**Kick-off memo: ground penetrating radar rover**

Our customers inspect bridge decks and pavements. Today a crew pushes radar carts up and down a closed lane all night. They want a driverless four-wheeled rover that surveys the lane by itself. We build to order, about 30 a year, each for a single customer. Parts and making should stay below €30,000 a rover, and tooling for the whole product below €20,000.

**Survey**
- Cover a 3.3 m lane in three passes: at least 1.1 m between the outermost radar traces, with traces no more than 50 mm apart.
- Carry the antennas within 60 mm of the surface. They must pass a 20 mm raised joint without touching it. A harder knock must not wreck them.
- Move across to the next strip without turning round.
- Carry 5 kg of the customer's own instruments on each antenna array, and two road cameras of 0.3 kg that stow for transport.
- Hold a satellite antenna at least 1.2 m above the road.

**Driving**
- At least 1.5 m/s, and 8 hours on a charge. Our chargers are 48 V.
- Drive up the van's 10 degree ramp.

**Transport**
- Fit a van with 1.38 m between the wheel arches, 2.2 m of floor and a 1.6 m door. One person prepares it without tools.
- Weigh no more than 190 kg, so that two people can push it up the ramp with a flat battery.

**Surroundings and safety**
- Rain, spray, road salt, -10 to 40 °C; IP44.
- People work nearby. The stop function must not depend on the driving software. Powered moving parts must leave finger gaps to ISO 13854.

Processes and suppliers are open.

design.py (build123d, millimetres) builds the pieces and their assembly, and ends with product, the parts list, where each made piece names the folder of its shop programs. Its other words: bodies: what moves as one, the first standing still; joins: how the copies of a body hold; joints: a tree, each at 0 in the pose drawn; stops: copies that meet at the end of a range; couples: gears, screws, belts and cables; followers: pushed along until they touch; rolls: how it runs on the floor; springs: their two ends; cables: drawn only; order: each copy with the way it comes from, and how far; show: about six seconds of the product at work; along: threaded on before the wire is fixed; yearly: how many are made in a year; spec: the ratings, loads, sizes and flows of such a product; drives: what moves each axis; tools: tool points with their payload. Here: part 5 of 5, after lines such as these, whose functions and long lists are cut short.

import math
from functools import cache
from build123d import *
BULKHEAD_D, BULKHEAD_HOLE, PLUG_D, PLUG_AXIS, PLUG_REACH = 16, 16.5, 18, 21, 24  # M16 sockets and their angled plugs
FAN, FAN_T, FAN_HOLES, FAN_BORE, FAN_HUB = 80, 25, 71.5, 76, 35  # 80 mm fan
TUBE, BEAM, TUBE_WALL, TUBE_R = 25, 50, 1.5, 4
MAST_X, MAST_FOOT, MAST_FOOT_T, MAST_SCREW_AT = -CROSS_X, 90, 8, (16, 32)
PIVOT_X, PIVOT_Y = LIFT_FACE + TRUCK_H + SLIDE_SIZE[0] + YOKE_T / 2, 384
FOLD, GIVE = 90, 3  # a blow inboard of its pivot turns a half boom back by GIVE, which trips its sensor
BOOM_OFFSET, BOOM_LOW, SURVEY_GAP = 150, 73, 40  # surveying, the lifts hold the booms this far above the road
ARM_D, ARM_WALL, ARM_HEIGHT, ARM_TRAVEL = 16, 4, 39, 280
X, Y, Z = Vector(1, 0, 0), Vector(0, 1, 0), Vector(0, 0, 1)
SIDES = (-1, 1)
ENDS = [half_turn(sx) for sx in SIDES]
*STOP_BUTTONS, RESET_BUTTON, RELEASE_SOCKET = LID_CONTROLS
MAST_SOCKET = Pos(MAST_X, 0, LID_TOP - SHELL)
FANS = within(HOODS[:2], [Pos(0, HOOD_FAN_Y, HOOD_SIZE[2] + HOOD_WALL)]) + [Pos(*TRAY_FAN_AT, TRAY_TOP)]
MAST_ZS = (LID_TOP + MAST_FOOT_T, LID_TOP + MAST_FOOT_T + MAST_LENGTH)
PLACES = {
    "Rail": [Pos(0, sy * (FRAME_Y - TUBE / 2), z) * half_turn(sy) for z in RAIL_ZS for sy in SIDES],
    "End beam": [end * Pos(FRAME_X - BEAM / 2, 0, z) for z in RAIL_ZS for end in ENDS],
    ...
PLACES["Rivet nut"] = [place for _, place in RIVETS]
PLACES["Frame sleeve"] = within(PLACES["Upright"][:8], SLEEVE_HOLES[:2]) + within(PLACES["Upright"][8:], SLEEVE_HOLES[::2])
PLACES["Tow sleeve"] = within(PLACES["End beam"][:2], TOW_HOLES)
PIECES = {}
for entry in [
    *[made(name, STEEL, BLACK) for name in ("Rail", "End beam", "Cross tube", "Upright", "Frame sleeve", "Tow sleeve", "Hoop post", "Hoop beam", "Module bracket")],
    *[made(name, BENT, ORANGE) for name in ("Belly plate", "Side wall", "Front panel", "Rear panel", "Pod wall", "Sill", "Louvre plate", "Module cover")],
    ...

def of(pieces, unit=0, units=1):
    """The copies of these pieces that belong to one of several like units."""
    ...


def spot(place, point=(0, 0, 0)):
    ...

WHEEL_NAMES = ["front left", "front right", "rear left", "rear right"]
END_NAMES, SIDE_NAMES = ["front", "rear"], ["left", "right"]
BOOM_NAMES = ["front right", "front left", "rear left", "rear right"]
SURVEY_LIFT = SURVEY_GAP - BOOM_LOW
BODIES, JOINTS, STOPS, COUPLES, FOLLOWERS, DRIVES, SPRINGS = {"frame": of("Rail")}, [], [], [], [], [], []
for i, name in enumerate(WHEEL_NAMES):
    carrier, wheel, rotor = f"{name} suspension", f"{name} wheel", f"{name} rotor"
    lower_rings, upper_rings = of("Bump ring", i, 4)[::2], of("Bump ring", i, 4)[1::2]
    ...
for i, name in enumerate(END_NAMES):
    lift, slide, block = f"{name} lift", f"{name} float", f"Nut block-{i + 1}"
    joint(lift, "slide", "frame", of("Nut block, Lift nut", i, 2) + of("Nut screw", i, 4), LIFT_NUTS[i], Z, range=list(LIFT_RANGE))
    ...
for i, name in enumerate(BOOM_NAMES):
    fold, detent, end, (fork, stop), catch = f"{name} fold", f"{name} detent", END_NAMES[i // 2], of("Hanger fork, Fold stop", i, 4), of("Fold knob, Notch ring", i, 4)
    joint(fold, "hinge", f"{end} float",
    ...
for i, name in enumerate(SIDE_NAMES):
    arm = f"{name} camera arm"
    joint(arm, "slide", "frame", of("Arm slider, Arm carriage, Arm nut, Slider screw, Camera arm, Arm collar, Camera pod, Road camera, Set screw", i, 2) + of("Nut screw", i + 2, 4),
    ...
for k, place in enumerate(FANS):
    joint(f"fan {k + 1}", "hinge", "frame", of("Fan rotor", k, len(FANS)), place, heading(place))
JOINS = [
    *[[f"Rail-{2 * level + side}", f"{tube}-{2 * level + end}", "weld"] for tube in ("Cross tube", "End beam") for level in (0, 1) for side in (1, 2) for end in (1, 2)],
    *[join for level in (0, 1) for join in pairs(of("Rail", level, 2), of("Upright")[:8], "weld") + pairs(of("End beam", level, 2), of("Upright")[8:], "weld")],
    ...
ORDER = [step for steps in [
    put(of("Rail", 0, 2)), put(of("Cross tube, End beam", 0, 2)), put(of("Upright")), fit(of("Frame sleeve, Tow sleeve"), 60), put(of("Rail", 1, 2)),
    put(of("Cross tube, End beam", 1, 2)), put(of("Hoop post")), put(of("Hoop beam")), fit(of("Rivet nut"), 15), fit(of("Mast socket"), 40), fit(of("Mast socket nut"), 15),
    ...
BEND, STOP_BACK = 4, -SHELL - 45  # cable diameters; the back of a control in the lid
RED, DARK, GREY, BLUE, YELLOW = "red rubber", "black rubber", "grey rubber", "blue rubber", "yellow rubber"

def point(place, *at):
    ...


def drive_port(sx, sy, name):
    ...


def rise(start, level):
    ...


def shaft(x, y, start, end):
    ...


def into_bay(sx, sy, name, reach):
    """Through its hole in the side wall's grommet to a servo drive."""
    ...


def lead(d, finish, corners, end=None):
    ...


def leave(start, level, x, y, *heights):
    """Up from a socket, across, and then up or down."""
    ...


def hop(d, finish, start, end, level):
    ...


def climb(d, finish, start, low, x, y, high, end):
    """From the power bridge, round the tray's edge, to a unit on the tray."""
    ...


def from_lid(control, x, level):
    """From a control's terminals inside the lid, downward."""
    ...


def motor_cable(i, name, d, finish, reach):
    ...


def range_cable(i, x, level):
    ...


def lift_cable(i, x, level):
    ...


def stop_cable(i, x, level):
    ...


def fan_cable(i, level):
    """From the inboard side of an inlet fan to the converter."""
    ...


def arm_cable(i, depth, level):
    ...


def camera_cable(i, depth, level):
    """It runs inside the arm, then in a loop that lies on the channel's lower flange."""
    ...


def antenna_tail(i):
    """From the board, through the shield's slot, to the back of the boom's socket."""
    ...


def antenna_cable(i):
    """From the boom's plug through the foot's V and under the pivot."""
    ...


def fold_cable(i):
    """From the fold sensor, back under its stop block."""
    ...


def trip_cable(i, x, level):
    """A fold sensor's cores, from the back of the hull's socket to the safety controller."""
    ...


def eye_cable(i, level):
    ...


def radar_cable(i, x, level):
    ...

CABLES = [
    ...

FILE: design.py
    hop(6, DARK, ("Bus block", "computer"), ("Computer converter", "in"), 385),
    hop(6, DARK, ("Bus block", "radar"), ("Radar converter", "in"), 370),
    climb(6, DARK, ("Aux converter", "out"), 410, 10, -205, 475, ("Motion board", "supply")),
    climb(6, DARK, ("Computer converter", "out"), 410, 95, -205, 520, ("Computer", "supply")),
    climb(6, DARK, ("Radar converter", "out"), 400, -90, -205, 515, ("Radar controller", "supply")),
    # wheel drives
    lead(8, RED, leave(("Contactor", "left"), 400, -75, -100) + into_bay(-1, -1, "supply", 400)),
    lead(8, RED, leave(("Contactor", "right"), 380, -25, 170) + into_bay(-1, 1, "supply", 405)),
    lead(8, BLUE, leave(("Motion board", "left CAN"), 490, 25, -220, 405) + into_bay(1, -1, "CAN", 385)),
    lead(8, BLUE, leave(("Motion board", "right CAN"), 490, 10, 230, 400) + into_bay(1, 1, "CAN", 385)),
    *[lead(8, finish, [drive_port(-1, sy, name), *[drive_port(sx, sy, name) + Y * sy * 35 for sx in SIDES], drive_port(1, sy, name)])
      for sy in SIDES for finish, name in ((RED, "supply link"), (BLUE, "CAN link"))],
    *[motor_cable(i, "motor", 8, "orange rubber", 360) for i in range(4)],
    *[motor_cable(i, "encoder", 6, "green rubber", 350) for i in range(4)],
    # stop circuit
    lead(5, YELLOW, from_lid(STOP_BUTTONS[0], 345, 360), ("Safety relay", "buttons")),
    lead(5, YELLOW, [point(button, -s * 15, 0, STOP_BACK + 10) for s, button in zip(SIDES, STOP_BUTTONS)]),
    hop(4, YELLOW, ("Safety relay", "coil"), ("Contactor", "coil"), 365),
    climb(5, YELLOW, ("Safety relay", "board"), 360, 40, -205, 490, ("Motion board", "relay")),
    lead(4, YELLOW, from_lid(RESET_BUTTON, 345, 365), ("Safety relay", "reset")),
    lead(5, YELLOW, from_lid(RELEASE_SOCKET, 345, 355), ("Safety relay", "release")),
    *[stop_cable(i, 80, 375) for i in range(4)],
    climb(5, YELLOW, ("Safety relay", "controller"), 390, -60, 205, 500, ("Safety controller", "relay")),
    hop(4, YELLOW, ("Radio stop", "output"), ("Safety controller", "radio"), 525),
    hop(5, BLUE, ("Safety controller", "data"), ("Computer", "safety"), 530),
    *[eye_cable(i, level) for i, level in enumerate((540, 525))],
    *[fold_cable(i) for i in range(4)],
    *[trip_cable(i, x, level) for i, (x, level) in enumerate(((330, 500), (330, 500), (300, 556), (300, 540)))],
    # steppers and range sensors
    lift_cable(0, 355, 515),
    lift_cable(1, 335, 500),
    arm_cable(0, 35, 545),
    arm_cable(1, 35, 545),
    range_cable(0, 345, 485),
    range_cable(1, 345, 485),
    range_cable(2, 345, 490),
    range_cable(3, 345, 490),
    # radar
    *[part(i) for i in range(4) for part in (antenna_tail, antenna_cable)],
    *[radar_cable(i, x, 510) for i, x in enumerate((365, 365, 350, 365))],
    hop(4, GREY, ("Motion board", "trigger"), ("Radar controller", "trigger"), 510),
    hop(5, BLUE, ("Radar controller", "data"), ("Computer", "radar"), 515),
    # cameras, navigation and links
    camera_cable(0, 20, 550),
    camera_cable(1, 20, 550),
    lead(5, DARK, shaft(MAST_X, 0, MAST_ZS[1] - 20, MAST_SOCKET.position.Z + PLUG_AXIS + PLUG_D / 2)),  # 150 more lie coiled in the mast, to reach the plug by
    lead(5, DARK, rise(point(MAST_SOCKET, 0, 0, -TUBE - 11), 535), ("Satellite receiver", "antenna")),
    hop(4, GREY, ("Satellite receiver", "data"), ("Computer", "receiver"), 515),
    hop(5, BLUE, ("Router", "data"), ("Computer", "router"), 520),
    hop(4, GREY, ("Motion board", "host"), ("Computer", "host"), 515),
    climb(4, GREY, ("Inertial unit", "data"), 370, 65, -205, 515, ("Computer", "inertial")),
    climb(4, GREY, ("Battery", "data"), 345, -30, 205, 515, ("Computer", "battery")),
    # fans
    *[fan_cable(i, 372) for i in range(2)],
    lead(3, DARK, rise(point(FANS[2], 0, 2 - FAN / 2, FAN_T), 510), ("Computer", "fan")),
]

LIFTS = [f"{n} lift" for n in END_NAMES]
ARM_JOINTS, FOLDS = [f"{n} camera arm" for n in SIDE_NAMES], [f"{n} fold" for n in BOOM_NAMES]
product = {
    "name": "Ground penetrating radar rover",
    "yearly": 30,
    "pieces": PIECES,
    "bodies": BODIES,
    "joins": JOINS,
    "joints": JOINTS,
    "stops": STOPS,
    "couples": COUPLES,
    "followers": FOLLOWERS,
    "springs": SPRINGS,
    "drives": DRIVES,
    "rolls": {"along": [-1, 0, 0], "wheels": [[f"{name} wheel", *of("Roller tread", i, 4)] for i, name in enumerate(WHEEL_NAMES)]},
    "tools": [{"on": f"Road camera-{i + 1}", "at": spot(place), "payload_kg": 0.3} for i, place in enumerate(PLACES["Road camera"])]
    + [{"on": f"Yoke-{i + 1}", "at": spot(end, (PIVOT_X + BOOM_OFFSET, 0, BOOM_LOW)), "payload_kg": 5} for i, end in enumerate(ENDS)],
    "cables": CABLES,
    "order": ORDER,
    "show": [
        {"move": dict.fromkeys(LIFTS, SURVEY_LIFT), "seconds": 1},
        {"move": {"roll": 700}, "seconds": 2.5},
        {"move": dict.fromkeys(LIFTS, 45) | dict.fromkeys(ARM_JOINTS, ARM_TRAVEL), "seconds": 1.5},
        {"move": dict.fromkeys(FOLDS, FOLD), "seconds": 1.5},
    ],
    "spec": {"grams": 150000, "volts": 48, "run_hours": 8, "ip": 44},
}
